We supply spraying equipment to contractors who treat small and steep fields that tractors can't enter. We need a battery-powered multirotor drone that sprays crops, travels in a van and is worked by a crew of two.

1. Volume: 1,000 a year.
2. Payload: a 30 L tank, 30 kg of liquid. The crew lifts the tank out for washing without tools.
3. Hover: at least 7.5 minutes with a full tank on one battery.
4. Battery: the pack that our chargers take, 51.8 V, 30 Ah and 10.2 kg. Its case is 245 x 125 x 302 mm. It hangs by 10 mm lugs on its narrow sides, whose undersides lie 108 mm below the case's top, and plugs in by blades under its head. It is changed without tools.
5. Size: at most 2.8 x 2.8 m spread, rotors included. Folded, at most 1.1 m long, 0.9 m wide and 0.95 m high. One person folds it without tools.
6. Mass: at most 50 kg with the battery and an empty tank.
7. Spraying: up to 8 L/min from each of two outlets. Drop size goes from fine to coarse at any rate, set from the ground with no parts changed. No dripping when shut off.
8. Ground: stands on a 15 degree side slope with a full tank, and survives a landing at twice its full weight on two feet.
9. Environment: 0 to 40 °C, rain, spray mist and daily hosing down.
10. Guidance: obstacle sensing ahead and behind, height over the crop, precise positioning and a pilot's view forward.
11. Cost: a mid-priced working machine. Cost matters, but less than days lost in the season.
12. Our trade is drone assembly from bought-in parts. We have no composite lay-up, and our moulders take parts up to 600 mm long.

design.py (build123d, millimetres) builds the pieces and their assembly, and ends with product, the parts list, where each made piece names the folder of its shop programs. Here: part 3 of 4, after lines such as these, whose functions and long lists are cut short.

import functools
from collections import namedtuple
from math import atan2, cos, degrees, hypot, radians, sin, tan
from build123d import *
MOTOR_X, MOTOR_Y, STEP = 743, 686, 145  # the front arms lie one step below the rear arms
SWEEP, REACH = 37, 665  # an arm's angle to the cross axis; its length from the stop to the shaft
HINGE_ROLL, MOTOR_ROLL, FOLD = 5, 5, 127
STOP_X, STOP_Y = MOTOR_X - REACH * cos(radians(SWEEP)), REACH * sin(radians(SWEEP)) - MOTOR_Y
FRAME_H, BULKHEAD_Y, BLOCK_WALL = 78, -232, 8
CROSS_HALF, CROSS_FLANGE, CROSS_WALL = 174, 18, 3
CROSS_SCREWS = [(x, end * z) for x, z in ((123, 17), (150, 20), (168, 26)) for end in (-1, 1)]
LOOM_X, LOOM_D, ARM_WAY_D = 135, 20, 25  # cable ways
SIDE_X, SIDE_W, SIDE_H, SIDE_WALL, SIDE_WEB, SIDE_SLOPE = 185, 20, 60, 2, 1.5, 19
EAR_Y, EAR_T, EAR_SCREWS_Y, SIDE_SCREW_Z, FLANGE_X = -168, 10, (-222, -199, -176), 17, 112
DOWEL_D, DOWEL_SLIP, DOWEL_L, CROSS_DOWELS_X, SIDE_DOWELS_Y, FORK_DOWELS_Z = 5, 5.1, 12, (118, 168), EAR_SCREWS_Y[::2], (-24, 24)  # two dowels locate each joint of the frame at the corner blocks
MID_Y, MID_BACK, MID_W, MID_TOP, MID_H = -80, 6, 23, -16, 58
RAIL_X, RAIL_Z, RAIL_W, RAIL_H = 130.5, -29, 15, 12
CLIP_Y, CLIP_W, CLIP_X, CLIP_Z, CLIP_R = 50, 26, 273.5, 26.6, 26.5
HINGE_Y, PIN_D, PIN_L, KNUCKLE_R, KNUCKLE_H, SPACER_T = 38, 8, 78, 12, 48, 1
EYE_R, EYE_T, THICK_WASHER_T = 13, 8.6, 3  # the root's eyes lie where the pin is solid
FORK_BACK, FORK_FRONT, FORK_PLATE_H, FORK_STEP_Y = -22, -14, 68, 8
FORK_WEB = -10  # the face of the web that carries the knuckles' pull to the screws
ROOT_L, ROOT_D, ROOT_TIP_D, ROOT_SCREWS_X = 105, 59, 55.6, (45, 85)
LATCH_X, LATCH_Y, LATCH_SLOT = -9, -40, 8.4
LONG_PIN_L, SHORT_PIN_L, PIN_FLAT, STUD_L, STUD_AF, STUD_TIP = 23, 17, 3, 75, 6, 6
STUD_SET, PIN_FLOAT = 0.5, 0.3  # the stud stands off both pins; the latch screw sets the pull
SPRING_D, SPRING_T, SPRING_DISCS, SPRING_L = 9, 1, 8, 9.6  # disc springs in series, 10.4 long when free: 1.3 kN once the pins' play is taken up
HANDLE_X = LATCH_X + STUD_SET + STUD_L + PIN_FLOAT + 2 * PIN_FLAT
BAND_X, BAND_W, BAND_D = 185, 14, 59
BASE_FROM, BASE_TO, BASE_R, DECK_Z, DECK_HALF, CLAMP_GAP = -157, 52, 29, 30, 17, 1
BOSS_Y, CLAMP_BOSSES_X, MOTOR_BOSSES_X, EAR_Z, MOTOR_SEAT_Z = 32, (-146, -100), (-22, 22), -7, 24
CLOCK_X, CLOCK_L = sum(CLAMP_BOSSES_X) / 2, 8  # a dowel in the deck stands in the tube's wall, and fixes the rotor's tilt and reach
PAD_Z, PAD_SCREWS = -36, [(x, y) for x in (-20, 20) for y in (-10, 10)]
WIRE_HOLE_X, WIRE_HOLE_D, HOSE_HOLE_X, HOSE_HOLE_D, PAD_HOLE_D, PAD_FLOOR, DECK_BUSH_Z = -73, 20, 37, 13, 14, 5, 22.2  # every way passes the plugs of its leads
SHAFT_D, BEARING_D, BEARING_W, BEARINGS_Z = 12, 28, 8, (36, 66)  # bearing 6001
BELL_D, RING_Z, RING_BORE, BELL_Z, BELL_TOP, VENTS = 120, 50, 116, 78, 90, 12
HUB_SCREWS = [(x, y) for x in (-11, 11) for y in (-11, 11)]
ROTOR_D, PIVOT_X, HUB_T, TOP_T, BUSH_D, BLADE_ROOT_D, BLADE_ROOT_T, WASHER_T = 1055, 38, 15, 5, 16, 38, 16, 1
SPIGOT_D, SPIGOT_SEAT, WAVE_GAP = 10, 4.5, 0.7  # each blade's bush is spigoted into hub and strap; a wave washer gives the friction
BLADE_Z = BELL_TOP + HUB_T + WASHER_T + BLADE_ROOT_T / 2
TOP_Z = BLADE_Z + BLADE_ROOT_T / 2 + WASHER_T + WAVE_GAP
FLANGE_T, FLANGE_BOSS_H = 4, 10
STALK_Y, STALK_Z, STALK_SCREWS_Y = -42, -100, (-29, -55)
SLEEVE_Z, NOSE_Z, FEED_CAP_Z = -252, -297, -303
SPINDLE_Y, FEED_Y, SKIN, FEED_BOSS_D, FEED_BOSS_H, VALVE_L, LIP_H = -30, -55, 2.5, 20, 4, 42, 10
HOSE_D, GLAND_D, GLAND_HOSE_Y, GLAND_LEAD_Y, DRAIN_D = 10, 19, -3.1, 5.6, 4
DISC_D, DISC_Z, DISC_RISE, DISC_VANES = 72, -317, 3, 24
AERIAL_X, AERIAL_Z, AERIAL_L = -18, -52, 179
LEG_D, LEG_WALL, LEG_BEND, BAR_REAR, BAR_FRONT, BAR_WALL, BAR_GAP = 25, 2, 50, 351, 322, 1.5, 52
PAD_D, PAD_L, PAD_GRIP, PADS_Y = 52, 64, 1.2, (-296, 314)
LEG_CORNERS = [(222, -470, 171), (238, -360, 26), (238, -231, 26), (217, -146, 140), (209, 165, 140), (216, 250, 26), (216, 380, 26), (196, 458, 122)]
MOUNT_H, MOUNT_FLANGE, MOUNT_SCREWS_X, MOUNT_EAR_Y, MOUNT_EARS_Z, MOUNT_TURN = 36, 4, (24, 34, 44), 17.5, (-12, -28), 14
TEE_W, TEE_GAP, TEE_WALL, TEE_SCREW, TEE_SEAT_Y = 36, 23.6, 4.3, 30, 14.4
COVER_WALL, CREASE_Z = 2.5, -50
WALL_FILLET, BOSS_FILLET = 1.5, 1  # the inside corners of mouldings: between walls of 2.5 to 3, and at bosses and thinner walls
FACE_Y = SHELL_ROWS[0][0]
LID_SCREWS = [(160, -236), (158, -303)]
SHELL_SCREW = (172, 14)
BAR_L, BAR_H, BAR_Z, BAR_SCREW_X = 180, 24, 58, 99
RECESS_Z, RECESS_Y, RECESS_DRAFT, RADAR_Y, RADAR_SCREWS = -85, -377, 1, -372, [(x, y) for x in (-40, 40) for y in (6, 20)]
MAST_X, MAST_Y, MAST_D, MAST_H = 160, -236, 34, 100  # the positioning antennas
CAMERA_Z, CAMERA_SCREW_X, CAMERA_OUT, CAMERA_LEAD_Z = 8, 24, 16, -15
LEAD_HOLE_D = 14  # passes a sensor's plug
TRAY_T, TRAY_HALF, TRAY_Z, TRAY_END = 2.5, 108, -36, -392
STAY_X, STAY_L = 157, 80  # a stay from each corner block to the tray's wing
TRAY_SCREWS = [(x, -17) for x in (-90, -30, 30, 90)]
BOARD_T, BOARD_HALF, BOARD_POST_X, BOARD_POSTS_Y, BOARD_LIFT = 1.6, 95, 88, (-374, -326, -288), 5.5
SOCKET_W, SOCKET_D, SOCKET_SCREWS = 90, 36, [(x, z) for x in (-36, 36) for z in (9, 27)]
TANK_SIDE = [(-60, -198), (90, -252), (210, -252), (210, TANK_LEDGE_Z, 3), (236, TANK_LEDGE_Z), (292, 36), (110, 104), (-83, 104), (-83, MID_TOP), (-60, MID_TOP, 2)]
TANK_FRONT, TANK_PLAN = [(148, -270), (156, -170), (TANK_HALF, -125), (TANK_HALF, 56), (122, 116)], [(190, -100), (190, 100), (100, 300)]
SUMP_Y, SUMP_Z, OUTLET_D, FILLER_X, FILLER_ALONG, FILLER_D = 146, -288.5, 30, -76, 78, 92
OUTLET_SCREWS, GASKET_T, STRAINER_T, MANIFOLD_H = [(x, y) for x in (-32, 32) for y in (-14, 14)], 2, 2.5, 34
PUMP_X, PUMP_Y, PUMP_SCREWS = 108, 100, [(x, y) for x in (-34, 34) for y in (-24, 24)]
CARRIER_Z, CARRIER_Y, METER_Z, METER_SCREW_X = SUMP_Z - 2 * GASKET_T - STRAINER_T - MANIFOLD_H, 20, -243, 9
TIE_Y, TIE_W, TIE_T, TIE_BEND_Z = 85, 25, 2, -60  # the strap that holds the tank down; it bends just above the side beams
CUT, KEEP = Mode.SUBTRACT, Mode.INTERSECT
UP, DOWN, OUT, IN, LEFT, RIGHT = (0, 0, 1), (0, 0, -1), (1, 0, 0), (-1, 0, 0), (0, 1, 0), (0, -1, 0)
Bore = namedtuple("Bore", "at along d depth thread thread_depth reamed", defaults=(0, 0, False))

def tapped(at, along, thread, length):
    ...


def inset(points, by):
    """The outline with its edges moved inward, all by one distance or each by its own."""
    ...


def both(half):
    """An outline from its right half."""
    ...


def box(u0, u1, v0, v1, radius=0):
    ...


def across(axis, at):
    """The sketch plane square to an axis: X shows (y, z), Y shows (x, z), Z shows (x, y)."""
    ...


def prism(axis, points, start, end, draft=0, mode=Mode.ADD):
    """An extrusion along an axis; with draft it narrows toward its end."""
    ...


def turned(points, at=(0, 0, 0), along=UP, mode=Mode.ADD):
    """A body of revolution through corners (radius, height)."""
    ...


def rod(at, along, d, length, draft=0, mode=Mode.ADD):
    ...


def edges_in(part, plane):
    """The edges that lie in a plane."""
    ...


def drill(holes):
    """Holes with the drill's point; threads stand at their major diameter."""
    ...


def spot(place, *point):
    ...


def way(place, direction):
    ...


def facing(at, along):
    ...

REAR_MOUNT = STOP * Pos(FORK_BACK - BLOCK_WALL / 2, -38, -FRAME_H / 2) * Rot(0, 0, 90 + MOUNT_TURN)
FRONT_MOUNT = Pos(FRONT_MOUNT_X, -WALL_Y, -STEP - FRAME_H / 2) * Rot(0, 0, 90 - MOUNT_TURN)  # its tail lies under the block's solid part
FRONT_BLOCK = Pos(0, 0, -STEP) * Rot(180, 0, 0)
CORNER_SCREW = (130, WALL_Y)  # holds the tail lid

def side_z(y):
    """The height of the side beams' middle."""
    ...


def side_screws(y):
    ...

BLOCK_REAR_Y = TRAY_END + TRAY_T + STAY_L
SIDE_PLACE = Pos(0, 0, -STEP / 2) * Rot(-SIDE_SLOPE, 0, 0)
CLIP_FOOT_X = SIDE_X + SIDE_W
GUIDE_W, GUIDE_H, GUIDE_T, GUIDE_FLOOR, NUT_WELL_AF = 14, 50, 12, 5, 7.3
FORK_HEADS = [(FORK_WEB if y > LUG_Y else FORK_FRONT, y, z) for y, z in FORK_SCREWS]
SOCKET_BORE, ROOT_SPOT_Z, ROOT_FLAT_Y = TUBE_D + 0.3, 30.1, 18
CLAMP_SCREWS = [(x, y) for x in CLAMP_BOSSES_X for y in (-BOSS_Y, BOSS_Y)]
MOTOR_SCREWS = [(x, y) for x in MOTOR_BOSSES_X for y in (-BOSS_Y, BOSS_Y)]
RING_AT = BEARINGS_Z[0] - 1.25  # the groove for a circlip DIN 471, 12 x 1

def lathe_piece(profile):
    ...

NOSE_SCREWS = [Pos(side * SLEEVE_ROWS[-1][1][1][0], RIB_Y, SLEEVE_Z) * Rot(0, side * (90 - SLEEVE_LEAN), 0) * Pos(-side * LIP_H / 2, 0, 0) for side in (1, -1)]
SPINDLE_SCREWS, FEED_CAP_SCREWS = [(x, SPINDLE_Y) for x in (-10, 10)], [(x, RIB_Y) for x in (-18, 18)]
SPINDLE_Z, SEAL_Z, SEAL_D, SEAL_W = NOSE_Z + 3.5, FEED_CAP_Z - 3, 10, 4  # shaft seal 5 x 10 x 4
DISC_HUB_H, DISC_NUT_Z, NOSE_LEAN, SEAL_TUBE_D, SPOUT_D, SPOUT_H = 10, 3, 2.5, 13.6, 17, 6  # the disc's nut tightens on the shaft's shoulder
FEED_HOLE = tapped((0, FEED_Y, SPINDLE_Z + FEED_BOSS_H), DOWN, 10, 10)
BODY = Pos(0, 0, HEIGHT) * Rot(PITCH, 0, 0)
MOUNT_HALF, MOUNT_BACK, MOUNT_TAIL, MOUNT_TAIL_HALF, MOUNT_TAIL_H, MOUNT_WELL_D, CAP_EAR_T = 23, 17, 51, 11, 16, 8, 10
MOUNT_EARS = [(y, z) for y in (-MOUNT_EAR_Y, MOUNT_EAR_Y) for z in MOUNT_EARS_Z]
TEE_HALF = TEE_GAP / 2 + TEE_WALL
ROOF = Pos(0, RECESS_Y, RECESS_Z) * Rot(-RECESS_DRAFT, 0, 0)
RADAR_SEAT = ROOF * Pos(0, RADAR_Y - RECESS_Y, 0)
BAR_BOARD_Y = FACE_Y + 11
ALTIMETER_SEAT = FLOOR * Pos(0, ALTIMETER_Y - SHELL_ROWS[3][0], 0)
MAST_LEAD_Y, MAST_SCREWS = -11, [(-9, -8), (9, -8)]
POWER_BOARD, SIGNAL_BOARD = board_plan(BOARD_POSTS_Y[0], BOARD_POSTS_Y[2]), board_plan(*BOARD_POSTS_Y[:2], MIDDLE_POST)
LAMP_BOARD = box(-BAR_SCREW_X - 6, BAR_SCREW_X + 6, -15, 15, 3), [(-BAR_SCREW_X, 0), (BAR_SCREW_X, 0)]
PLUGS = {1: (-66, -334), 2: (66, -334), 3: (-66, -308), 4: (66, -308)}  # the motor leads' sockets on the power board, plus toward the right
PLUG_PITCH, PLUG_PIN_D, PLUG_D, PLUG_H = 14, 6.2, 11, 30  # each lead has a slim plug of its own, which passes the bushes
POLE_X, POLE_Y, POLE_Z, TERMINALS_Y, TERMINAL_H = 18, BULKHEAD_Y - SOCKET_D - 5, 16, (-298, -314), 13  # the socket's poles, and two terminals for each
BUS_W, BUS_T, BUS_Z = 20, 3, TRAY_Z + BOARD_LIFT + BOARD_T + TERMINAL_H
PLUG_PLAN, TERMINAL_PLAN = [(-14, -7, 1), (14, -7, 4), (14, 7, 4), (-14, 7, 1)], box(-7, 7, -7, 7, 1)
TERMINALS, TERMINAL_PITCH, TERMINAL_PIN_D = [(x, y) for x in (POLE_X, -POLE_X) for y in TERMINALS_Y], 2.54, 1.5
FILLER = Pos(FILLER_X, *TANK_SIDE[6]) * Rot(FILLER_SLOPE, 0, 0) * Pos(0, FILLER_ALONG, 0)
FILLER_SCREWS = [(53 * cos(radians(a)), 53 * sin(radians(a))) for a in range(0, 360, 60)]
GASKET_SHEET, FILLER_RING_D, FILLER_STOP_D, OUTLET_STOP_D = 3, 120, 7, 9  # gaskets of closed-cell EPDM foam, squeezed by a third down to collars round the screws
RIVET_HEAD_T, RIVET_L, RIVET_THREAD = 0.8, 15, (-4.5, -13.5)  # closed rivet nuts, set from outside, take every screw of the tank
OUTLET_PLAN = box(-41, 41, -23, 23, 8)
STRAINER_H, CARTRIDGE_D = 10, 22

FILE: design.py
def make_strainer():
    """The manifold's lid. Its slotted dome stands in the tank's outlet and takes the filter's mouth, so that all liquid passes the mesh."""
    r = CARTRIDGE_D / 2
    with BuildPart() as strainer:
        prism("Z", OUTLET_PLAN, 0, STRAINER_T, 1)
        turned([(0, 1), (OUTLET_D / 2 - 0.4, 1), (OUTLET_D / 2 - 0.8, STRAINER_H, 1.5), (0, STRAINER_H)])
        fillet(strainer.edges(Select.NEW), BOSS_FILLET)
        for x, y in OUTLET_SCREWS:
            rod((x, y, STRAINER_T), UP, OUTLET_STOP_D, GASKET_T - RIVET_HEAD_T, 1)
            fillet(edges_in(strainer, across("Z", STRAINER_T)).sort_by_distance((x, y, STRAINER_T))[0], BOSS_FILLET)
        turned([(0, 0), (r + 0.8, 0), (r + 0.23, 0.6), (r + 0.15, STRAINER_H - 2, BOSS_FILLET), (0, STRAINER_H - 2)], mode=CUT)  # the gap round the cartridge is finer than its mesh
        for x, half in ((-6.3, 6.2), (0, 9.8), (6.3, 6.2)):
            prism("Z", box(x - 2.3, x + 2.3, -half, half, 1.5), STRAINER_H, STRAINER_H - 2.1, 3, CUT)
        for x, y in OUTLET_SCREWS:
            rod((x, y, 0), UP, 4.5, STRAINER_H, -1, CUT)
    return strainer.part


PORT_Z, PORT_X, PORT_Y = -16, 14, OUTLET_PLAN[2][1] - 0.15
MANIFOLD_HOLES = [tapped((0, 0, -MANIFOLD_H), UP, 24, 8), *[tapped((x, PORT_Y, PORT_Z), RIGHT, 12, 9) for x in (-PORT_X, PORT_X)], tapped((0, -PORT_Y, PORT_Z), LEFT, 12, 9)]


def make_manifold(cast=False):
    with BuildPart() as manifold:
        prism("Z", OUTLET_PLAN, 0, -4.2, 0.55)
        prism("Z", box(-28.2, 28.2, *[p[1] for p in OUTLET_PLAN[1:3]], 6), 0, -MANIFOLD_H, 0.55)
        for x, y in OUTLET_SCREWS:
            prism("Z", box(x * 0.8, x * 1.16, y - 4.8, y + 4.8, 4), 0, -MANIFOLD_H, 0.55)
        prism("Z", box(-25.2, 25.2, -17.4, 17.4, 1.5), 0, 4.2 - MANIFOLD_H, 0.55, CUT)
        rod((0, 0, 1 - MANIFOLD_H), UP, 30, 4.2, 1)
        for x, y in OUTLET_SCREWS:
            turned([(2.4, 0), (OUTLET_STOP_D / 2, 0), (OUTLET_STOP_D / 2 - 0.05, GASKET_T), (2.4, GASKET_T)], (x, y, 0))
            rod((x, y, -MANIFOLD_H), UP, 5.4, MANIFOLD_H, 0.6, CUT)
        if not cast:
            drill(MANIFOLD_HOLES)
    return manifold.part


PUMP_PLATE_W, FILTER_WAY_D = 298, 38
PUMP_PLATE = [(48, CARRIER_Y + 2 * TRAY_T), (48, 60, 5), (PUMP_PLATE_W / 2, 66, 6), (PUMP_PLATE_W / 2, 134, 6), (52, 174, 8)]
PUMP_SHIELD = [(48, CARRIER_Z + TRAY_T), (48, -285, 4), (17, -258, 4), (17, METER_Z + 8, 4)]
PUMP_FEET = [(side * PUMP_X + x, PUMP_Y + y) for side in (-1, 1) for x, y in PUMP_SCREWS]


def make_pump_carrier():
    t, z = TRAY_T, CARRIER_Z
    with BuildPart() as carrier:
        prism("Z", both(PUMP_PLATE), z - t, z)
        prism("X", [(CARRIER_Y + 3 * t, z), (CARRIER_Y + 3 * t, z - t), (CARRIER_Y, z - t, 2 * t), (CARRIER_Y, z + 2 * t), (CARRIER_Y + t, z + 2 * t), (CARRIER_Y + t, z, t)], -48, 48)
        prism("Y", both(PUMP_SHIELD), CARRIER_Y, CARRIER_Y + t)
        rod((0, SUMP_Y, z), DOWN, FILTER_WAY_D, t, mode=CUT)
        for x, y in [*PUMP_FEET, *[(x, SUMP_Y + y) for x, y in OUTLET_SCREWS]]:
            rod((x, y, z), DOWN, 4.5, t, mode=CUT)
        for x in (-METER_SCREW_X, METER_SCREW_X):
            rod((x, CARRIER_Y, METER_Z), LEFT, 4.5, t, mode=CUT)
    return carrier.part


PUMP_AXIS_Z, IMPELLER_R = 36, 31  # 0.84 bar at shut-off; the line takes 0.63 at 8 L/min


def make_pump():
    with BuildPart() as pump:
        prism("Z", box(-43, 43, -31, 31, 5), 0, 9)
        turned([(0, -56), (31, -56), (34, -52), (34, 12), (0, 12)], (0, 0, PUMP_AXIS_Z), LEFT)
        prism("Y", box(-36, 36, 0.5, 72, 9), 12, 44)
        rod((0, 44, PUMP_AXIS_Z), LEFT, 16, 14)
        rod((27, 12, 64), RIGHT, HOSE_D + 3, 12)
        turned([(0, -30), (4.1, -30), (4.1, 20), (IMPELLER_R + 1, 20), (IMPELLER_R + 1, 36), (5, 36), (5, 58), (0, 58)], (0, 0, PUMP_AXIS_Z), LEFT, CUT)
        drill([Bore((x, y, 0), UP, 4, 7) for x, y in PUMP_SCREWS])
    return pump.part


def make_impeller():
    with BuildPart() as impeller:
        turned([(0, -29.9), (4, -29.9), (4, 20.1), (IMPELLER_R, 20.1), (IMPELLER_R, 23), (6, 23), (5, 35), (0, 35)])
        with BuildSketch(Plane.XY.offset(23)):
            with PolarLocations(IMPELLER_R / 2 + 2, 6):
                Rectangle(IMPELLER_R - 5, 2)
        extrude(amount=12)
    return impeller.part


def make_flowmeter():
    with BuildPart() as meter:
        prism("Y", box(-32, 32, -12, 12, 6), 0, -36)
        rod((-42, -12, 0), OUT, 13, 84)
        for x in (-20, 20):
            rod((x, -36, 0), RIGHT, 13, 8)
        drill([Bore((x, 0, 0), RIGHT, 4, 8) for x in (-METER_SCREW_X, METER_SCREW_X)])
    return meter.part


def make_filter_cap():
    # The liquid enters the cage from above and leaves by its windows, whose mesh isn't drawn
    r, mouth = CARTRIDGE_D / 2, MANIFOLD_H + GASKET_T + 3
    with BuildPart() as cap:
        turned([(0, 5), (r - 1.5, 5), (r - 1.5, mouth), (r, mouth), (r, 5), (12, 5), (12, 0), (18, 0), (18, -4), (25, -5), (25, -22, 4), (0, -26)])
        for axis in "XY":
            prism(axis, box(-5.8, 5.8, 8, MANIFOLD_H - 1, 1), -r, r, mode=CUT)
        with BuildSketch(Plane.XY.offset(-4)):
            with PolarLocations(27.5, 10):
                Circle(4.5)
        extrude(amount=-24, mode=CUT)
    return cap.part


def make_port_fitting(bore):
    """A push-in fitting, or without a bore the level gauge, on an M12 x 1.5 thread."""
    with BuildPart() as fitting:
        turned([(0, -6), (6, -6), (6, 0.1), (9, 0.1), (9, 18), (8, 18), (8, 21), (0, 21)])
        if bore:
            rod((0, 0, -6), UP, bore, 27, mode=CUT)
    return fitting.part


def make_hose_elbow():
    with BuildPart() as elbow:
        turned([(0, -11), (11, -11), (11, 13), (7, 16), (7, 22), (0, 22)])
        turned([(0, 0), (10, 0), (10, 20), (7, 22), (7, 27), (0, 27)], along=OUT)
        turned([(0, 0), (3, 0), (3, 13), (4.5, 13), (4.5, 17), (0, 17)], (0, 0, 6), IN)  # a bleed screw lets a dry pump's air out before the check valve
    return elbow.part


def make_tank_cable_plug():
    return lathe_piece([(0, -22), (9, -22), (9, -12), (14, -10), (14, 10), (9, 12), (9, 22), (0, 22)])


def make_tank_strap():
    """Lies buckled over the tank's top and shoulders, and ends on the side beams."""
    foot_x, hole_z, top = CLIP_FOOT_X + RIVET_HEAD_T, side_z(TIE_Y), TANK_SIDE[6][1]
    under = both([(foot_x, hole_z - 10), (foot_x, TIE_BEND_Z), TANK_FRONT[3], (131.4, top)])
    with BuildPart() as strap:
        prism("Y", [*under, *inset(under, [-TIE_T] * 7 + [0])[::-1]], TIE_Y - TIE_W / 2, TIE_Y + TIE_W / 2)
        prism("Z", box(-24, 24, TIE_Y - 16, TIE_Y + 16, 4), top + 0.5, top + 11)
        for side in (-1, 1):
            rod((side * foot_x, TIE_Y, hole_z), (side, 0, 0), 4.5, TIE_T, mode=CUT)
    return strap.part


# ---------------------------------------------------------------- standard parts

HEADS = {"ISO4762": {3: (5.5, 3), 4: (7, 4), 5: (8.5, 5), 6: (10, 6), 8: (13, 8)}, "ISO7380": {3: (5.7, 1.65), 4: (7.6, 2.2), 5: (9.5, 2.75), 6: (10.5, 3.3)},
         "TAPPING": {2.9: (5.5, 2.4)}}


@functools.cache
def make_screw(standard, d, length):
    across_head, high = HEADS[standard][d]
    crown = [(across_head / 2, 0.9 * high), (0.45 * across_head, high)] if standard == "ISO4762" else [(across_head / 2, 0.2 * high), (0.42 * across_head, 0.6 * high), (0.28 * across_head, high)]
    point = 0.8 * d if standard == "TAPPING" else 0.12 * d
    with BuildPart() as screw:
        turned([(0, -length), (d / 2 - min(point, 0.4 * d), -length), (d / 2, point - length), (d / 2, 0), (across_head / 2, 0), *crown, (0, high)])
        with BuildSketch(Plane.XY.offset(high)):
            RegularPolygon(d * (0.4 if standard == "ISO4762" else 0.3), 6, major_radius=False)
        extrude(amount=-0.55 * high, mode=CUT)
    return screw.part


def make_nut(d, flats, high):
    with BuildPart() as nut:
        with BuildSketch():
            RegularPolygon(flats / 2, 6, major_radius=False)
            Circle(d / 2, mode=CUT)
        extrude(amount=high)
    return nut.part


def make_ring(bore, outside, start, end):
    return lathe_piece(box(bore / 2, outside / 2, start, end))


def make_dowel(length):
    r = DOWEL_D / 2
    return lathe_piece([(0, 0), (r - 0.5, 0), (r, 0.5), (r, length - 0.5), (r - 0.5, length), (0, length)])


def make_clinch_nut():
    return lathe_piece([(2, -0.9), (2.7, -0.9), (2.7, 0), (3.95, 0), (3.95, 2), (2, 2)])


def make_circlip():
    with BuildPart() as clip:
        with BuildSketch():
            with Locations((-0.4, 0)):
                Circle(7.15)
            with Locations((7.2, -2), (7.2, 2)):
                Circle(1.7)
                Circle(0.85, mode=CUT)
            Circle(5.75, mode=CUT)
            with Locations((8, 0)):
                Rectangle(6, 1, mode=CUT)
        extrude(amount=1)
    return clip.part


def make_cable_bush(d, length):
    """A flanged nylon liner for a hole that cables pass."""
    return lathe_piece([(d / 2 - 0.8, -length), (d / 2 - 0.3, -length), (d / 2, 1 - length), (d / 2, 0), (d / 2 + 1.5, 0), (d / 2 + 1.5, 1.2), (d / 2 - 0.8, 1.2, 0.8)])


# ---------------------------------------------------------------- where each copy stands

Arm = namedtuple("Arm", "number side end hand stop hinge fork drive")


def arm_frames(number, side, end):
    """side: 1 on the right; end: 1 at the nose; hand: 1 where the arm folds counter-clockwise and its rotor turns clockwise."""
    hand = -side * end
    stop = BODY * Pos(side * STOP_X, -end * STOP_Y, -STEP * (end > 0)) * Rot(0, 0, end * (90 - side * (90 - SWEEP)))
    hinge = stop * Rot(side * HINGE_ROLL, 0, 0)
    return Arm(number, side, end, hand, stop, hinge, hinge * Rot(90 - 90 * hand, 0, 0), stop * Pos(REACH, 0, 0) * Rot(-side * MOTOR_ROLL, 0, 0))


ARMS = [arm_frames(1, 1, 1), arm_frames(2, -1, 1), arm_frames(3, -1, -1), arm_frames(4, 1, -1)]
FRONT_ARMS, REAR_ARMS = ARMS[:2], ARMS[2:]
ROTOR_ANGLES = {1: 52, 2: 45, 3: 46, 4: 100}
TAIL, NOSE, OVERTURNED = BODY, BODY * Pos(0, 0, -STEP) * Rot(0, 0, 180), BODY * FRONT_BLOCK
ENDS, SIDES = (TAIL, NOSE), (1, -1)


def mirrored(place):
    """The place on the left side, for a piece that is symmetric about its own xz plane."""
    p, x, z = (Vector(-v[0], v[1], v[2]) for v in (spot(place, 0, 0, 0), way(place, OUT), way(place, UP)))
    return Plane(p, x_dir=x, z_dir=z).location


def tee_place(foot, arch, length, side):
    """A tee on the slope between a foot and the arch, where the crossbar reaches it."""
    foot, arch = (Vector(side * p[0], p[1], p[2]) for p in (foot, arch))
    centre = foot + (arch - foot) * ((side * (length / 2 + BAR_GAP) - foot.X) / (arch.X - foot.X))
    along, inward = (arch - foot).normalized(), Vector(-side, 0, 0)
    pin = along.cross(inward).normalized()
    tee = Plane(centre, x_dir=pin.cross(along), z_dir=along)
    eye = centre + tee.x_dir * TEE_SCREW
    eye_end = Plane(eye - inward * TEE_SCREW, x_dir=inward, z_dir=inward.cross(pin))
    return tee.location, eye_end.location


TEES = [tee_place(LEG_CORNERS[foot], LEG_CORNERS[arch], length, side) for side in SIDES for foot, arch, length in ((2, 3, BAR_REAR), (5, 4, BAR_FRONT))]
MOUNTS = [BODY * place for place in (REAR_MOUNT, FRONT_MOUNT, mirrored(REAR_MOUNT), mirrored(FRONT_MOUNT))]
CLIPS = [end * Pos(0, CLIP_Y, 0) * Rot(0, 0, 90 - 90 * side) for end in (BODY, OVERTURNED) for side in SIDES]
GUIDES = [clip * Plane((SIDE_X, 0, side_z(CLIP_Y)), x_dir=LEFT, z_dir=IN).location for clip in CLIPS]
ROTORS = [a.drive * Rot(0, 0, ROTOR_ANGLES[a.number]) for a in ARMS]
PIVOTS = [rotor * Rot(0, 0, turn) * Pos(PIVOT_X, 0, BLADE_Z) for rotor in ROTORS for turn in (0, 180)]
STALKS = [a.drive * Rot(0, 0, 90 - 90 * a.side) for a in REAR_ARMS]
OUTLET, PUMPS = BODY * Pos(0, SUMP_Y, SUMP_Z), [BODY * Pos(side * PUMP_X, PUMP_Y, CARRIER_Z) for side in SIDES]
MANIFOLD, STRAINER, LID_SEAT = OUTLET * Pos(0, 0, -2 * GASKET_T - STRAINER_T), OUTLET * Pos(0, 0, -GASKET_T - STRAINER_T), BODY * FILLER * Pos(0, 0, GASKET_T)
BOARD_Z, BAR_BOARD = TRAY_Z + BOARD_LIFT, TAIL * Pos(0, BAR_BOARD_Y + BOARD_T, BAR_Z) * Rot(90, 0, 0)
BOARD_TOP, MODULES_Y = BOARD_Z + BOARD_T, -280
CAMERA = NOSE * Pos(0, FACE_Y, CAMERA_Z)
ELBOW, COUPLING = (183, -116, -217), BODY * facing((-220, -132, -44), way(SIDE_PLACE, LEFT))

PLACES = {
    "Right corner block": [BODY, OVERTURNED], "Left corner block": [BODY, OVERTURNED],
    "Crossbeam": [end * Pos(0, BULKHEAD_Y, 0) for end in ENDS],
    "Side beam": [BODY * Pos(side * (SIDE_X + SIDE_W / 2), 0, 0) * SIDE_PLACE for side in SIDES],
    "Middle beam": [BODY * Pos(0, MID_Y, 0)],
    "Battery rail": [BODY * Pos(side * RAIL_X, BULKHEAD_Y + CROSS_WALL, RAIL_Z) for side in SIDES],
    "Arm clip": CLIPS,

    "Frame dowel": [*[end * facing((side * x, BULKHEAD_Y - BLOCK_WALL, 0), LEFT) for end in (BODY, OVERTURNED) for side in SIDES for x in CROSS_DOWELS_X],
                    *[a.fork * facing((FORK_BACK - BLOCK_WALL, 0, z), OUT) for a in ARMS for z in FORK_DOWELS_Z]],
    "Beam dowel": [end * facing((side * (SIDE_X - EAR_T), y, side_z(y)), (side, 0, 0)) for end in (BODY, OVERTURNED) for side in SIDES for y in SIDE_DOWELS_Y],
    "Crossbeam screw, thread lock": [end * facing((x, BULKHEAD_Y + CROSS_WALL, z), LEFT) for end in ENDS for x, z in both(CROSS_SCREWS)],
    "Side beam screw": [BODY * facing((side * CLIP_FOOT_X, y, z), (side, 0, 0)) for side in SIDES for row in (*EAR_SCREWS_Y, MID_Y, *[-y for y in EAR_SCREWS_Y]) for y, z in side_screws(row)],
    "Rail screw": [BODY * facing((side * RAIL_X, y, RAIL_Z), along) for side in SIDES for y, along in ((BULKHEAD_Y - BLOCK_WALL, RIGHT), (MID_Y + MID_BACK, LEFT))],
    "Clip screw": [clip * facing((CLIP_FOOT_X + 3.95, 0, z), OUT) for clip in CLIPS for _, z in side_screws(CLIP_Y)],
    "Tank guide": GUIDES, "Clip nut": [guide * Pos(0, y, GUIDE_FLOOR) for guide in GUIDES for y in (SIDE_SCREW_Z, -SIDE_SCREW_Z)],

    "Loom bush": [end * facing((side * LOOM_X, BULKHEAD_Y + CROSS_WALL, 0), LEFT) for end in ENDS for side in SIDES],
    "Hinge bush": [a.fork * facing((FORK_WEB, 0, 0), OUT) for a in ARMS],
    "Deck bush": [a.drive * facing((WIRE_HOLE_X, 0, DECK_BUSH_Z), DOWN) for a in ARMS], "Pad bush": [a.drive * Pos(0, 0, PAD_Z + PAD_FLOOR) for a in ARMS],
    "Hose bush": [a.drive * facing((HOSE_HOLE_X, 0, -BASE_R), DOWN) for a in REAR_ARMS],

    "Hinge fork": [a.fork for a in ARMS], "Root fitting": [a.fork for a in ARMS], "Arm tube": [a.hinge * Rot(90 - 90 * a.side, 0, 0) for a in ARMS],
    "Fork screw": [a.fork * facing(at, OUT) for a in ARMS for at in FORK_HEADS],
    "Hinge pin": [a.hinge * Pos(0, a.hand * HINGE_Y, PIN_L / 2) for a in ARMS],
    **{name: [a.hinge * facing((0, a.hand * HINGE_Y, -PIN_L / 2 - under), DOWN) for a in ARMS] for name, under in (("Hinge washer", 0), ("Hinge screw, thread lock", THICK_WASHER_T))},
    "Hinge spacer": [a.fork * Pos(0, HINGE_Y, z) for a in ARMS for z in (KNUCKLE_H / 2, -KNUCKLE_H / 2 - SPACER_T)],
    "Tube screw": [a.fork * facing((x, 0, end * ROOT_SPOT_Z), (0, 0, end)) for a in ARMS for end in SIDES for x in ROOT_SCREWS_X],
    "Long pin": [a.fork * Pos(LATCH_X, LATCH_Y, 0) for a in ARMS],
    "Latch stud": [a.fork * Pos(LATCH_X + PIN_FLAT + STUD_SET, LATCH_Y, 0) * Rot(0, 90, 0) for a in ARMS],
    "Short pin": [a.fork * Pos(HANDLE_X, LATCH_Y, 0) for a in ARMS], "Latch handle": [a.fork * Pos(HANDLE_X, LATCH_Y, 0) for a in ARMS],
    **{name: [a.fork * facing((HANDLE_X + PIN_FLAT + under, LATCH_Y, 0), OUT) for a in ARMS] for name, under in (("Latch spring", 0), ("Latch screw, thread lock", SPRING_L))},
    "Handle band": [a.fork * Pos(BAND_X, 0, 0) for a in ARMS], "Root collar": [a.fork * facing((ROOT_L, 0, 0), OUT) for a in ARMS],

    **{name: [a.drive for a in ARMS] for name in ("Motor base", "Motor clamp", "Stator carrier", "Stator", "Speed controller")},
    **{name: ROTORS for name in ("Motor bell", "Magnet ring", "Rotor shaft")},
    **{name: [a.drive * Pos(0, 0, z) for a in ARMS for z in BEARINGS_Z] for name in ("Bearing outer ring", "Bearing inner ring")},
    "Bearing sleeve": [a.drive * Pos(0, 0, BEARINGS_Z[0] + BEARING_W) for a in ARMS],
    "Bearing cover": [a.drive * Pos(0, 0, DECK_Z) for a in ARMS],
    "Shaft circlip": [rotor * Pos(0, 0, RING_AT + 0.05) for rotor in ROTORS],
    "Clamp screw": [a.drive * facing((x, y, EAR_Z), DOWN) for a in ARMS for x, y in CLAMP_SCREWS],
    "Drive dowel": [a.drive * Pos(CLOCK_X, 0, DECK_Z - CLOCK_L) for a in ARMS],
    "Motor screw, thread lock": [a.drive * facing((x, y, MOTOR_SEAT_Z), DOWN) for a in ARMS for x, y in MOTOR_SCREWS],
    "Controller screw": [a.drive * Pos(x, y, DECK_Z + 5) for a in ARMS for x, y in CLAMP_SCREWS],
    "Lamp lens": [a.drive * facing((BASE_TO, 0, 0), OUT) for a in ARMS], "Arm lamp": [a.drive * facing((BASE_TO, 0, 0), OUT) for a in ARMS],
    "Blade hub": [rotor * Pos(0, 0, BELL_TOP) for rotor in ROTORS], "Blade strap": [rotor * Pos(0, 0, TOP_Z) for rotor in ROTORS],
    "Hub screw, thread lock": [rotor * Pos(x, y, BELL_TOP + HUB_T) for rotor in ROTORS for x, y in HUB_SCREWS],
    "Hub plug": [rotor * Pos(0, 0, BELL_TOP + HUB_T) for rotor in ROTORS],
    "Blade bush": [pivot * Pos(0, 0, BELL_TOP + HUB_T - BLADE_Z) for pivot in PIVOTS],
    "Blade washer": [pivot * Pos(0, 0, z) for pivot in PIVOTS for z in (-BLADE_ROOT_T / 2 - WASHER_T, BLADE_ROOT_T / 2)],
    **{name: [pivot * Pos(0, 0, TOP_Z - BLADE_Z + z) for pivot in PIVOTS] for name, z in (
        ("Blade wave washer", -WAVE_GAP), ("Strap washer", TOP_T), ("Blade screw, thread lock", TOP_T + THICK_WASHER_T))},
    "CCW blade": PIVOTS[0:2] + PIVOTS[4:6], "CW blade": PIVOTS[2:4] + PIVOTS[6:8],

    "Bracket screw": [a.drive * facing((x, y, PAD_Z - FLANGE_BOSS_H), DOWN) for a in ARMS for x, y in PAD_SCREWS],
    "Antenna bracket": [a.drive for a in FRONT_ARMS], "Rod antenna": [a.drive * Pos(AERIAL_X, 0, AERIAL_Z) for a in FRONT_ARMS],
    **{name: STALKS for name in ("Atomizer bracket", "Atomizer housing", "Atomizer nose", "Feed cap")},
    "Stalk gland": [stalk * Pos(0, STALK_Y, STALK_Z) for stalk in STALKS],
    "Feed cap screw": [stalk * facing((x, y, FEED_CAP_Z), DOWN) for stalk in STALKS for x, y in FEED_CAP_SCREWS],
    **{name: [stalk * Pos(0, SPINDLE_Y, z) for stalk in STALKS] for name, z in (
        ("Atomizer motor", SPINDLE_Z), ("Atomizer shaft", DISC_Z), ("Atomizer seal", SEAL_Z), ("Atomizer disc", DISC_Z), ("Disc nut", DISC_Z + DISC_NUT_Z - 2.2))},
    "Drip valve": [stalk * Pos(*FEED_HOLE.at) for stalk in STALKS], "Nose screw": [stalk * seat for stalk in STALKS for seat in NOSE_SCREWS],
    "Atomizer motor screw": [stalk * facing((x, y, NOSE_Z), DOWN) for stalk in STALKS for x, y in SPINDLE_SCREWS],
    "Housing screw": [stalk * Pos(0, y, STALK_Z + 3) for stalk in STALKS for y in STALK_SCREWS_Y],

    "Right leg": [Location()], "Left leg": [Location()], "Leg mount": MOUNTS, "Leg cap": MOUNTS,
    "Mount screw": [mount * facing((x, 0, -MOUNT_FLANGE), DOWN) for mount in MOUNTS for x in MOUNT_SCREWS_X],
    "Leg cap screw": [mount * facing((-CAP_EAR_T, y, z), IN) for mount in MOUNTS for y, z in MOUNT_EARS],
    "Tee fixing": [tee for tee, _ in TEES], "Bar end": [end for _, end in TEES],
    "Tee screw": [tee * facing((TEE_SCREW, TEE_SEAT_Y, 0), LEFT) for tee, _ in TEES],
    "Tee insert": [tee * facing((TEE_SCREW, 0.1 - TEE_HALF, 0), RIGHT) for tee, _ in TEES],
    "Rear crossbar": [facing((0, *spot(TEES[0][1], 0, 0, 0)[1:]), OUT)], "Front crossbar": [facing((0, *spot(TEES[1][1], 0, 0, 0)[1:]), OUT)],
    "Foot pad": [facing((side * LEG_CORNERS[k][0], y, PAD_D / 2), LEFT) for side in SIDES for k, y in zip((1, 5), PADS_Y)],

    "Equipment tray": list(ENDS),
    "Tray nut": [end * place for end in ENDS for place in (*[facing((x, BULKHEAD_Y - TRAY_T, z), RIGHT) for x, z in TRAY_SCREWS], *[facing((x, TRAY_END + TRAY_T, z), LEFT) for x, z in both([SHELL_SCREW])])],
    "Tray screw": [end * facing((x, BULKHEAD_Y + CROSS_WALL, z), LEFT) for end in ENDS for x, z in TRAY_SCREWS],
    **{name: [end * facing((side * STAY_X, y, 0), RIGHT) for end in ENDS for side in SIDES] for name, y in (("Tray stay", BLOCK_REAR_Y), ("Stay screw", TRAY_END))},
    "Board post": [end * Pos(x, y, TRAY_Z - TRAY_T) for end, plan in zip(ENDS, (POWER_BOARD, SIGNAL_BOARD)) for x, y in plan[1]],
    "Board screw": [end * Pos(x, y, BOARD_TOP) for end, plan in zip(ENDS, (POWER_BOARD, SIGNAL_BOARD)) for x, y in plan[1]],
    "Power board": [TAIL * Pos(0, 0, BOARD_Z)], "Signal board": [NOSE * Pos(0, 0, BOARD_Z)],
    "Motor lead plug": [TAIL * Pos(x, y, BOARD_TOP) for x, y in PLUGS.values()],
    **{f"{board} {name}": [end * Pos(0, 0, TRAY_Z)] for board, end in (("Power", TAIL), ("Signal", NOSE)) for name in ("tub", "potting")},
    "Board terminal": [TAIL * Pos(x, y, BOARD_TOP) for x, y in TERMINALS], "Bus bar": [TAIL * Pos(side * POLE_X, 0, 0) for side in SIDES],
    **dict.fromkeys(("Bus screw", "Bus screw cap"), [*[TAIL * Pos(x, y, BUS_Z + BUS_T) for x, y in TERMINALS], *[TAIL * facing((side * POLE_X, POLE_Y - BUS_T, POLE_Z), RIGHT) for side in SIDES]]),
    "Damping pad": [NOSE * Pos(x, MODULES_Y, TRAY_Z) for x in (-35, 50)],
    "Flight controller": [NOSE * Pos(-35, MODULES_Y, TRAY_Z + 3)], "Receiver": [NOSE * Pos(50, MODULES_Y, TRAY_Z + 3)],
    "Battery": [BODY], "Battery socket": [BODY],
    "Socket screw": [BODY * facing((x, BULKHEAD_Y + CROSS_WALL, z), LEFT) for x, z in SOCKET_SCREWS],
    "Tail shell": [TAIL], "Tail lid": [TAIL], "Nose shell": [NOSE], "Nose lid": [NOSE],
    "Shell screw": [end * facing((x, TRAY_END - 3, z), RIGHT) for end in ENDS for x, z in both([SHELL_SCREW])],
    "Lid screw": [end * Pos(x, y, FRAME_H / 2 + COVER_WALL) for end, spots in ((TAIL, LID_SCREWS[1:]), (NOSE, LID_SCREWS)) for x, y in both(spots)],
    **{name: [TAIL * Pos(x, y, FRAME_H / 2 + COVER_WALL) for x, y in both([at])] for name, at in (("Lid corner screw", CORNER_SCREW), ("Positioning antenna", (MAST_X, MAST_Y)))},
    "Antenna screw": [TAIL * facing((side * MAST_X + x, MAST_Y + y, FRAME_H / 2), DOWN) for side in SIDES for x, y in MAST_SCREWS],
    "Light bar lens": [TAIL], "Light bar board": [BAR_BOARD],
    "Light bar screw": [BAR_BOARD * facing((x, y, 0), DOWN) for x, y in LAMP_BOARD[1]],
    "Radar": [end * RADAR_SEAT for end in ENDS], "Altimeter": [NOSE * ALTIMETER_SEAT],
    "Radar screw": [*[end * RADAR_SEAT * Pos(x, y, COVER_WALL) for end in ENDS for x, y in RADAR_SCREWS], *[NOSE * ALTIMETER_SEAT * Pos(x, 0, COVER_WALL) for x in (-24, 24)]],
    "Camera bracket": [CAMERA], "Camera": [CAMERA], "Camera grommet": [NOSE * facing((0, FACE_Y, CAMERA_LEAD_Z), RIGHT)],
    "Camera bracket screw": [CAMERA * facing((side * CAMERA_SCREW_X, -3, 0), RIGHT) for side in SIDES],
    "Camera bracket nut": [CAMERA * facing((side * CAMERA_SCREW_X, COVER_WALL, 0), LEFT) for side in SIDES],
    "Camera screw": [CAMERA * facing((-14.6, -CAMERA_OUT, 0), IN)], "Camera nut": [CAMERA * facing((14.6, -CAMERA_OUT, 0), OUT)],

    "Tank": [BODY], "Filler ring": [LID_SEAT], "Tank cap": [LID_SEAT], "Pump carrier": [BODY],
    "Filler gasket": [LID_SEAT * Pos(0, 0, -(GASKET_T + GASKET_SHEET) / 2)],
    **{name: [LID_SEAT * Pos(x, y, z) for x, y in FILLER_SCREWS] for name, z in (("Filler washer", 3), ("Filler screw", 3.5))},
    "Filler nut": [BODY * FILLER * Pos(x, y, 0) for x, y in FILLER_SCREWS],
    "Strainer": [STRAINER], "Outlet nut": [OUTLET * facing((x, y, 0), DOWN) for x, y in OUTLET_SCREWS],
    "Outlet gasket": [seat * Pos(0, 0, -(GASKET_T + GASKET_SHEET) / 2) for seat in (OUTLET, STRAINER)], "Manifold": [MANIFOLD],
    "Outlet screw": [MANIFOLD * facing((x, y, -MANIFOLD_H - TRAY_T), DOWN) for x, y in OUTLET_SCREWS],
    "Filter cap": [MANIFOLD * Pos(0, 0, -MANIFOLD_H)],
    "Hose fitting": [MANIFOLD * facing((side * PORT_X, PORT_Y, PORT_Z), LEFT) for side in SIDES], "Level gauge": [MANIFOLD * facing((0, -PORT_Y, PORT_Z), RIGHT)],
    "Pump": PUMPS, "Impeller": [pump * facing((0, 0, PUMP_AXIS_Z), LEFT) for pump in PUMPS],
    "Pump screw": [BODY * facing((x, y, CARRIER_Z - TRAY_T), DOWN) for x, y in PUMP_FEET],
    "Flowmeter": [BODY * Pos(0, CARRIER_Y, METER_Z)],
    "Flowmeter screw": [BODY * facing((side * METER_SCREW_X, CARRIER_Y + TRAY_T, METER_Z), LEFT) for side in SIDES],
    "Hose elbow": [BODY * Pos(side * ELBOW[0], *ELBOW[1:]) * Rot(0, 0, side * 150 if side > 0 else 30) for side in SIDES],
    "Tank cable plug": [COUPLING],
    "Tank strap": [BODY],
    **{name: [BODY * facing((side * x, TIE_Y, side_z(TIE_Y)), (side, 0, 0)) for side in SIDES] for name, x in (
        ("Tank strap nut", CLIP_FOOT_X), ("Tank strap screw", CLIP_FOOT_X + RIVET_HEAD_T + TIE_T))},
}

SCREWS = {  # stainless; every machine screw without a lock nut has a patch of thread lock, though only some are named for it
    "Crossbeam screw, thread lock": ("ISO4762", 6, 10), "Side beam screw": ("ISO4762", 6, 30), "Rail screw": ("ISO7380", 5, 20), "Clip screw": ("ISO4762", 4, 35),
    "Fork screw": ("ISO4762", 6, 20), "Hinge screw, thread lock": ("ISO4762", 6, 12), "Tube screw": ("ISO7380", 5, 8), "Latch screw, thread lock": ("ISO4762", 4, 20),
    "Clamp screw": ("ISO4762", 4, 16), "Motor screw, thread lock": ("ISO4762", 4, 16), "Controller screw": ("ISO4762", 4, 12), "Hub screw, thread lock": ("ISO4762", 4, 25),
    "Blade screw, thread lock": ("ISO7380", 6, 40), "Bracket screw": ("ISO4762", 3, 16), "Atomizer motor screw": ("ISO7380", 3, 8), "Feed cap screw": ("ISO7380", 3, 12), "Housing screw": ("TAPPING", 2.9, 9.5),
    "Mount screw": ("ISO4762", 4, 10), "Leg cap screw": ("ISO4762", 4, 20), "Tee screw": ("ISO4762", 4, 30), "Tray screw": ("ISO4762", 4, 10), "Board screw": ("ISO7380", 3, 8),
    "Stay screw": ("ISO4762", 5, 10), "Lid corner screw": ("ISO4762", 4, 8), "Antenna screw": ("ISO7380", 3, 8), "Nose screw": ("TAPPING", 2.9, 9.5),
    "Socket screw": ("ISO4762", 4, 10), "Shell screw": ("ISO4762", 4, 10), "Lid screw": ("ISO4762", 5, 10), "Light bar screw": ("TAPPING", 2.9, 9.5), "Radar screw": ("ISO7380", 4, 8),
    "Camera bracket screw": ("ISO4762", 3, 8), "Camera screw": ("ISO4762", 4, 35), "Filler screw": ("ISO7380", 3, 16), "Outlet screw": ("ISO4762", 4, 55),
    "Bus screw": ("ISO4762", 8, 12), "Pump screw": ("ISO7380", 4, 8), "Flowmeter screw": ("ISO7380", 4, 8),
    "Tank strap screw": ("ISO7380", 4, 12)}


def make_motor_lead_plug():
    with BuildPart() as plug:
        prism("Z", PLUG_PLAN, 0, 16)
        for side in SIDES:
            rod((side * PLUG_PITCH / 2, 0, 0), UP, PLUG_D, PLUG_H)
    return plug.part


def make_screw_cap():
    return lathe_piece([(0, 8), (6.3, 8), (6.3, 0), (7.8, 0), (7.6, 9.5, 2), (0, 9.5)])


def make_grommet():
    r = LEAD_HOLE_D / 2
    return lathe_piece([(2, 1.5), (r + 2, 1.5, 1), (r + 2, 0), (r + 0.2, 0), (r + 0.2, -COVER_WALL), (r + 1, -COVER_WALL), (r - 0.5, -COVER_WALL - 1.5), (2, -COVER_WALL - 1.5)])


def lay(name, piece=None):
    piece = piece or make_screw(*SCREWS[name])
    return [place * piece for place in PLACES[name]]


def copies(name, share=0, shares=1):
    """The names of a piece's copies, or of those that belong to one arm, end or side."""
    count = len(PLACES[name]) // shares
    return [f"{name}-{share * count + k + 1}" for k in range(count)]


def blades(arm):
    return copies("CCW blade" if arm.hand < 0 else "CW blade", arm.number > 2, 2)


# ---------------------------------------------------------------- order of assembly

def put(names, place, direction, travel):
    return {"put": [names] if isinstance(names, str) else names, "from": way(place, direction), "travel": travel}


def driven(names, travel=None, direction=UP):
    """Steps that bring each copy in along its own axis; copies with parallel axes share a step."""
    steps = {}
    for copy in names:
        name, _, number = copy.rpartition("-")
        step = put([], PLACES[name][int(number) - 1], direction, travel or SCREWS[name][2] + 1)
        steps.setdefault(tuple(round(v, 3) + 0 for v in step["from"]), step)["put"].append(copy)
    return list(steps.values())


def group(name, first, *steps):
    return {"group": name, "steps": [{"put": [first]}, *steps]}


BLOCKS = [f"{hand} corner block-{n}" for n in (1, 2) for hand in ("Right", "Left")]


def block_dowels(k):
    """Those that stand in a corner block for its crossbeam, its side beam and its fork."""
    return [*copies("Frame dowel", k, 8), *copies("Beam dowel", k, 4), *copies("Frame dowel", (7, 6, 4, 5)[k], 8)]


def frame_steps():
    blocks = [group(f"block {k + 1}", block, *driven(block_dowels(k), 12)) for k, block in enumerate(BLOCKS)]
    bulkheads = [group(f"bulkhead {n}", f"Crossbeam-{n}", *[put(f"@block {k}", end, RIGHT, 80) for k in (2 * n - 1, 2 * n)], *driven(copies("Crossbeam screw, thread lock", n - 1, 2)))
                 for n, end in enumerate(ENDS, 1)]
    return [*blocks, *bulkheads, {"put": ["@bulkhead 1"]}, put("Side beam-1", BODY, OUT, 40), put("@bulkhead 2", BODY, IN, 40), put("Side beam-2", BODY, IN, 40),
            put(copies("Battery rail"), BODY, LEFT, 40), put("Middle beam-1", BODY, LEFT, 40), *driven(copies("Side beam screw")), *driven(copies("Rail screw"), 30),
            *driven(copies("Arm clip"), 30, OUT), *driven(copies("Clip screw")), *driven(copies("Tank guide"), 15), *driven(copies("Clip nut"), 10), *driven(copies("Tank strap nut"), 20),
            *driven(copies("Hinge fork"), 30, OUT), *driven(copies("Long pin"), 50), *driven(copies("Latch stud"), 20), *driven(copies("Fork screw"), 40),
            *driven(copies("Loom bush"), 20), *driven(copies("Hinge bush"), 40)]


def tray_posts(k):
    first = len(POWER_BOARD[1])
    return copies("Board post")[first:] if k else copies("Board post")[:first]


def tray_steps(k):
    return [group(f"tray {k + 1}", f"Equipment tray-{k + 1}", *driven(copies("Tray nut", k, 2), 6), *driven(tray_posts(k), 10, DOWN)),
            *driven(copies("Tray stay", k, 2), 12), put(f"@tray {k + 1}", ENDS[k], RIGHT, 60), *driven(copies("Tray screw", k, 2), 30), *driven(copies("Stay screw", k, 2))]


def gear_steps():
    steps = [*driven(copies("Leg mount"), 40, DOWN), *driven(copies("Mount screw"))]
    legs = ("Right leg-1", "Left leg-1")
    for k, leg in enumerate(legs):
        pads = [{"put": [pad], "along": leg} for pad in copies("Foot pad", k, 2)]
        steps += [group(f"leg {k + 1}", leg, *pads, *driven(copies("Tee fixing", k, 2), 60, IN), *driven(copies("Tee insert", k, 2), 6)), put(f"@leg {k + 1}", BODY, DOWN, 60)]
    steps += [*driven(copies("Leg cap"), 20, IN), *driven(copies("Leg cap screw"))]
    for k, bar in enumerate(("Rear crossbar-1", "Front crossbar-1")):
        _, y, z = Vector(LEG_CORNERS[3 + k]) - Vector(LEG_CORNERS[2 + 3 * k])
        up_leg, off_leg = Vector(0, y, z).normalized(), Vector(0, -z, y).normalized() * (1 - 2 * k)
        steps += [group(f"crossbar {k + 1}", bar, *driven([f"Bar end-{k + 1}", f"Bar end-{k + 3}"], 35, IN)),
                  {"put": [f"@crossbar {k + 1}"], "path": [tuple(up_leg * 32), tuple(off_leg * 50)]}]
    return [*steps, *driven(copies("Tee screw"))]


def arm_steps(a):
    n, k, drive = a.number, a.number - 1, a.drive
    own = lambda name: copies(name, k, 4)
    outer, inner = own("Bearing outer ring"), own("Bearing inner ring")
    steps = [
        group(f"bell {n}", f"Motor bell-{n}", put(own("Magnet ring"), drive, DOWN, 10), put(own("Rotor shaft"), drive, UP, 65)),
        # The shaft is pressed into the upper bearing while the bore is still open for a tube anvil under its inner ring.
        # The lower bearing follows under a flat ram on both rings, with the shaft's head and the carrier's rim backed.
        group(f"motor {n}", f"Stator carrier-{n}", put([outer[1], inner[1]], drive, DOWN, 50), put(own("Stator"), drive, UP, 30), put(f"@bell {n}", drive, UP, 55),
              put(own("Bearing sleeve"), drive, DOWN, 45), put([outer[0], inner[0]], drive, DOWN, 20),
              put(own("Shaft circlip"), drive, DOWN, 10), put(own("Bearing cover"), drive, DOWN, 10)),
        group(f"clamp {n}", f"Motor clamp-{n}", put(own("Pad bush"), drive, UP, 40)),
        group(f"lamp {n}", f"Lamp lens-{n}", put(own("Arm lamp"), drive, IN, 15))]
    if a.end < 0:
        rear = lambda name: copies(name, n - 3, 2)
        steps.append(group(f"spindle {n}", *rear("Atomizer nose"), put(rear("Atomizer seal"), drive, DOWN, 10), put(rear("Drip valve"), drive, UP, 65),
                           put(rear("Atomizer motor") + rear("Atomizer shaft"), drive, UP, 85), *driven(rear("Atomizer motor screw")), put(rear("Feed cap"), drive, DOWN, 25), *driven(rear("Feed cap screw")),
                           put(rear("Atomizer disc"), drive, DOWN, 15), put(rear("Disc nut"), drive, DOWN, 10), put(rear("Atomizer housing"), drive, UP, 15), *driven(rear("Nose screw")),
                           put(rear("Atomizer bracket"), drive, UP, 15), *driven(rear("Housing screw")), put(rear("Stalk gland"), drive, UP, 40)))
        hanging = [put(rear("Hose bush"), drive, DOWN, 15), put(f"@spindle {n}", drive, DOWN, 20), *driven(own("Bracket screw"), 70)]
    else:
        hanging = [put(f"Antenna bracket-{n}", drive, DOWN, 20), *driven(own("Bracket screw")), put(f"Rod antenna-{n}", drive, DOWN, 15)]
    steps += [
        group(f"drive {n}", f"Motor base-{n}", put(own("Drive dowel"), drive, UP, 10), put(own("Deck bush"), drive, DOWN, 30), put(f"@motor {n}", drive, UP, 20), *driven(own("Motor screw, thread lock"), 45),
              put(own("Speed controller"), drive, UP, 20), *driven(own("Controller screw")), put(f"@lamp {n}", drive, OUT, 15)),
        group(f"arm {n}", f"Arm tube-{n}", put(own("Handle band"), drive, IN, 190), put(own("Root collar"), drive, IN, 110), put(own("Root fitting"), drive, IN, 100), *driven(own("Tube screw")),
              put(f"@drive {n}", drive, UP, 55), put(f"@clamp {n}", drive, DOWN, 35), *driven(own("Clamp screw")), *hanging),
        put(f"@arm {n}", drive, OUT, 40), put(own("Hinge spacer"), a.fork, LEFT, 30), put(own("Hinge pin"), a.hinge, UP, 85), *driven(own("Hinge washer"), 5), *driven(own("Hinge screw, thread lock")),
        group(f"handle {n}", f"Latch handle-{n}", put(own("Short pin"), a.hinge, UP, 20)),
        *[{"put": names, "path": [way(a.fork, (out, 0, 0)), way(a.fork, (0, -25, 0))]}
          for names, out in (([f"@handle {n}"], 1.5), (own("Latch spring"), 19.5), (own("Latch screw, thread lock"), 20.5))]]
    return steps


def rotor_steps(a):
    own, drive = lambda name: copies(name, a.number - 1, 4), a.drive
    washers = own("Blade washer")
    return [put(own("Blade hub"), drive, UP, 15), *driven(own("Hub screw, thread lock")), put(own("Blade bush") + own("Hub plug"), drive, UP, 20), put(washers[0::2], drive, UP, 25),
            put(blades(a), drive, UP, 30), put(washers[1::2], drive, UP, 10), put(own("Blade wave washer"), drive, UP, 10), put(own("Blade strap"), drive, UP, 10),
            put(own("Strap washer"), drive, UP, 5), *driven(own("Blade screw, thread lock"))]


def electrics_steps():
    def potted(name, board):
        return group(f"{name} module", f"{name} tub-1", put(board, BODY, UP, 20), {"put": [f"{name} potting-1"], "in_place": "poured"})

    return [put("Battery socket-1", BODY, RIGHT, 40), *driven(copies("Socket screw")), *tray_steps(0), *tray_steps(1),
            group("power board", "Power board-1", put(copies("Motor lead plug") + copies("Board terminal"), BODY, UP, 10)), potted("Power", "@power board"), potted("Signal", "Signal board-1"),
            put("@Power module", BODY, UP, 100), put("@Signal module", BODY, UP, 100), *driven(copies("Board screw"), 20),
            put(copies("Bus bar"), BODY, UP, 60), *driven(copies("Bus screw")[:4]), *driven(copies("Bus screw cap")[:4], 10),
            *[{"put": copies(name)[4:], "path": [way(BODY, (0, -14, 0)), way(BODY, (0, 0, 80))]} for name in ("Bus screw", "Bus screw cap")],
            put(copies("Damping pad"), BODY, UP, 80), put(["Flight controller-1", "Receiver-1"], BODY, UP, 80)]


def cover_steps():
    radar_screws = copies("Radar screw")
    return [group("tail", "Tail shell-1", put("Light bar lens-1", TAIL, LEFT, 20), put("Light bar board-1", TAIL, LEFT, 20), *driven(copies("Light bar screw")),
                  put("Radar-1", TAIL * ROOF, DOWN, 30), *driven(radar_screws[:4])),
            group("nose", "Nose shell-1", put("Radar-2", NOSE * ROOF, DOWN, 30), put("Altimeter-1", NOSE, DOWN, 20), *driven(radar_screws[4:]),
                  put("Camera grommet-1", NOSE, RIGHT, 10), put("Camera bracket-1", NOSE, RIGHT, 20), *driven(copies("Camera bracket screw")), *driven(copies("Camera bracket nut"), 6),
                  put("Camera-1", NOSE, RIGHT, 30), *driven(copies("Camera screw")), *driven(copies("Camera nut"), 8)),
            put("@tail", TAIL, RIGHT, 200), put("@nose", NOSE, RIGHT, 200), *driven(copies("Shell screw")),
            group("tail lid", "Tail lid-1", put(copies("Positioning antenna"), BODY, UP, 50), *driven(copies("Antenna screw"))),
            put("@tail lid", BODY, UP, 80), put("Nose lid-1", BODY, UP, 80), *driven(copies("Lid screw") + copies("Lid corner screw"), 60)]


def tank_steps():
    return [group("manifold", "Manifold-1", *driven(copies("Hose fitting") + copies("Level gauge"), 10)),
            group("pumps", "Pump carrier-1", *[put([f"Pump-{n}", f"Impeller-{n}"], BODY, UP, 30) for n in (1, 2)], *driven(copies("Pump screw")),
                  put("Flowmeter-1", BODY, RIGHT, 20), *driven(copies("Flowmeter screw"))),
            group("tank", "Tank-1", *driven(copies("Outlet nut") + copies("Filler nut"), 20), *[put(name, BODY, DOWN, 15) for name in ("Outlet gasket-1", "Strainer-1", "Outlet gasket-2")],
                  put("@manifold", BODY, DOWN, 20), put("@pumps", BODY, DOWN, 100), *driven(copies("Outlet screw")),
                  put("Filter cap-1", BODY, DOWN, 45), put("Filler gasket-1", LID_SEAT, UP, 10), put("Filler ring-1", LID_SEAT, UP, 12),
                  *driven(copies("Filler washer"), 30), *driven(copies("Filler screw")), put("Tank cap-1", BODY * FILLER, UP, 25)),
            put("@tank", BODY, UP, 480), put("Tank strap-1", BODY, UP, 230), *driven(copies("Tank strap screw")), put(copies("Hose elbow"), BODY, DOWN, 40), put("Tank cable plug-1", BODY, IN, 40), put("Battery-1", BODY, UP, 360)]


# ---------------------------------------------------------------- cables and hoses

SIGNAL_PORTS = {"signal 2": (66, -330), "signal 1": (-66, -330), "trunk": (-44, -330), "controller": (-20, -330), "receiver": (40, -330), "radio link": (18, -330),
                "radar": (-40, -368), "altimeter": (-64, -368), "camera": (20, -368)}
PORT_TOP, BAR_PORT, TANK_SPLICE, GAUGE_PORT = BOARD_TOP + 14, (70, -8), (0, CARRIER_Y - 36, METER_Z + 6), (25, CARRIER_Y, METER_Z - 5)
LANES = {"plus": (7.8, 1.5), "minus": (-7.8, 1.5), "signal": (-3, 7.5), "extra": (3.5, 7.5), "hose": (0, -6.5)}  # side by side in an arm
COIL_FROM, COIL_PITCH, COIL_R, COIL_TURNS = 115, 125, 17, 3
LOOM = {"plus": (4, 4), "minus": (-4, 4), "trunk": (0, -4.5)}  # side by side along a side beam


def run(body, place, *points):
    """Points of a cable on one body; a point may end in the way that the cable heads there."""
    return [(body, Vector(spot(place, *p[:3])), Vector(way(place, p[3])) if len(p) > 3 else None) for p in points]


def cable(d, finish, *runs):
    stations = [s for r in runs for s in r]
    through = []
    for k, (body, at, heading) in enumerate(stations):
        before, after = at - stations[max(k - 1, 0)][1], stations[min(k + 1, len(stations) - 1)][1] - at
        heading = heading or sum((v.normalized() / v.length for v in (before, after) if v.length), Vector())
        through.append([body, [round(v, 2) for v in at], [round(v, 4) for v in heading.normalized()]])
    return {"d": d, "finish": finish, "through": through}


def into_arm(a, lane):
    """From the bay through the corner block and the hinge to the far end of the tube. The coil in the tube gives what the fold takes."""
    # Over the hinge each lead lies in a braided sleeve
    y, z = LANES[lane]
    y *= a.hand
    turns = [(COIL_FROM + k * COIL_PITCH / 4, atan2(z, y) + radians(90 * k + 45)) for k in range(4 * COIL_TURNS)]
    coil = [(x, COIL_R * cos(t), COIL_R * sin(t), (COIL_PITCH / radians(360), -COIL_R * sin(t), COIL_R * cos(t))) for x, t in turns]
    return (run("frame", a.stop, (-48, y, z, OUT), (FORK_WEB, y, z, OUT))
            + run(f"arm {a.number}", a.stop, (60, y, z, OUT), *coil, (REACH - 150, y, z, OUT)))


def along_side(side, lane):
    """From the tail bay along the inside of a side beam into the nose bay."""
    x, z = LOOM[lane]
    row = {"plus": 6.4, "minus": 0, "trunk": -6.4}[lane]
    points = [(LOOM_X + x, BULKHEAD_Y - 12, z, LEFT), (LOOM_X + x, BULKHEAD_Y + 6, z, LEFT), (164, -150, row + 9), (179, -85, row + 1), (179, -CLIP_Y, row - 10), (179, 0, row - 57),
              (180.5, CLIP_Y, side_z(CLIP_Y) + row, LEFT), (179, 132, side_z(132) + row), (169, 167, row - 130), (146, 212, row - STEP + 1), *[(LOOM_X + x, y - BULKHEAD_Y, z - STEP, LEFT) for y in (-3, 8)]]
    return run("frame", BODY, *[(side * p[0], *p[1:]) for p in points])


def bay_exit(a, lane):
    """The last point in the bay before an arm's hole, in that end's own frame."""
    y, z = LANES[lane]
    return (a.side * -a.end * 138, -253 + 0.7 * y, z + 12 * (lane != "hose"))
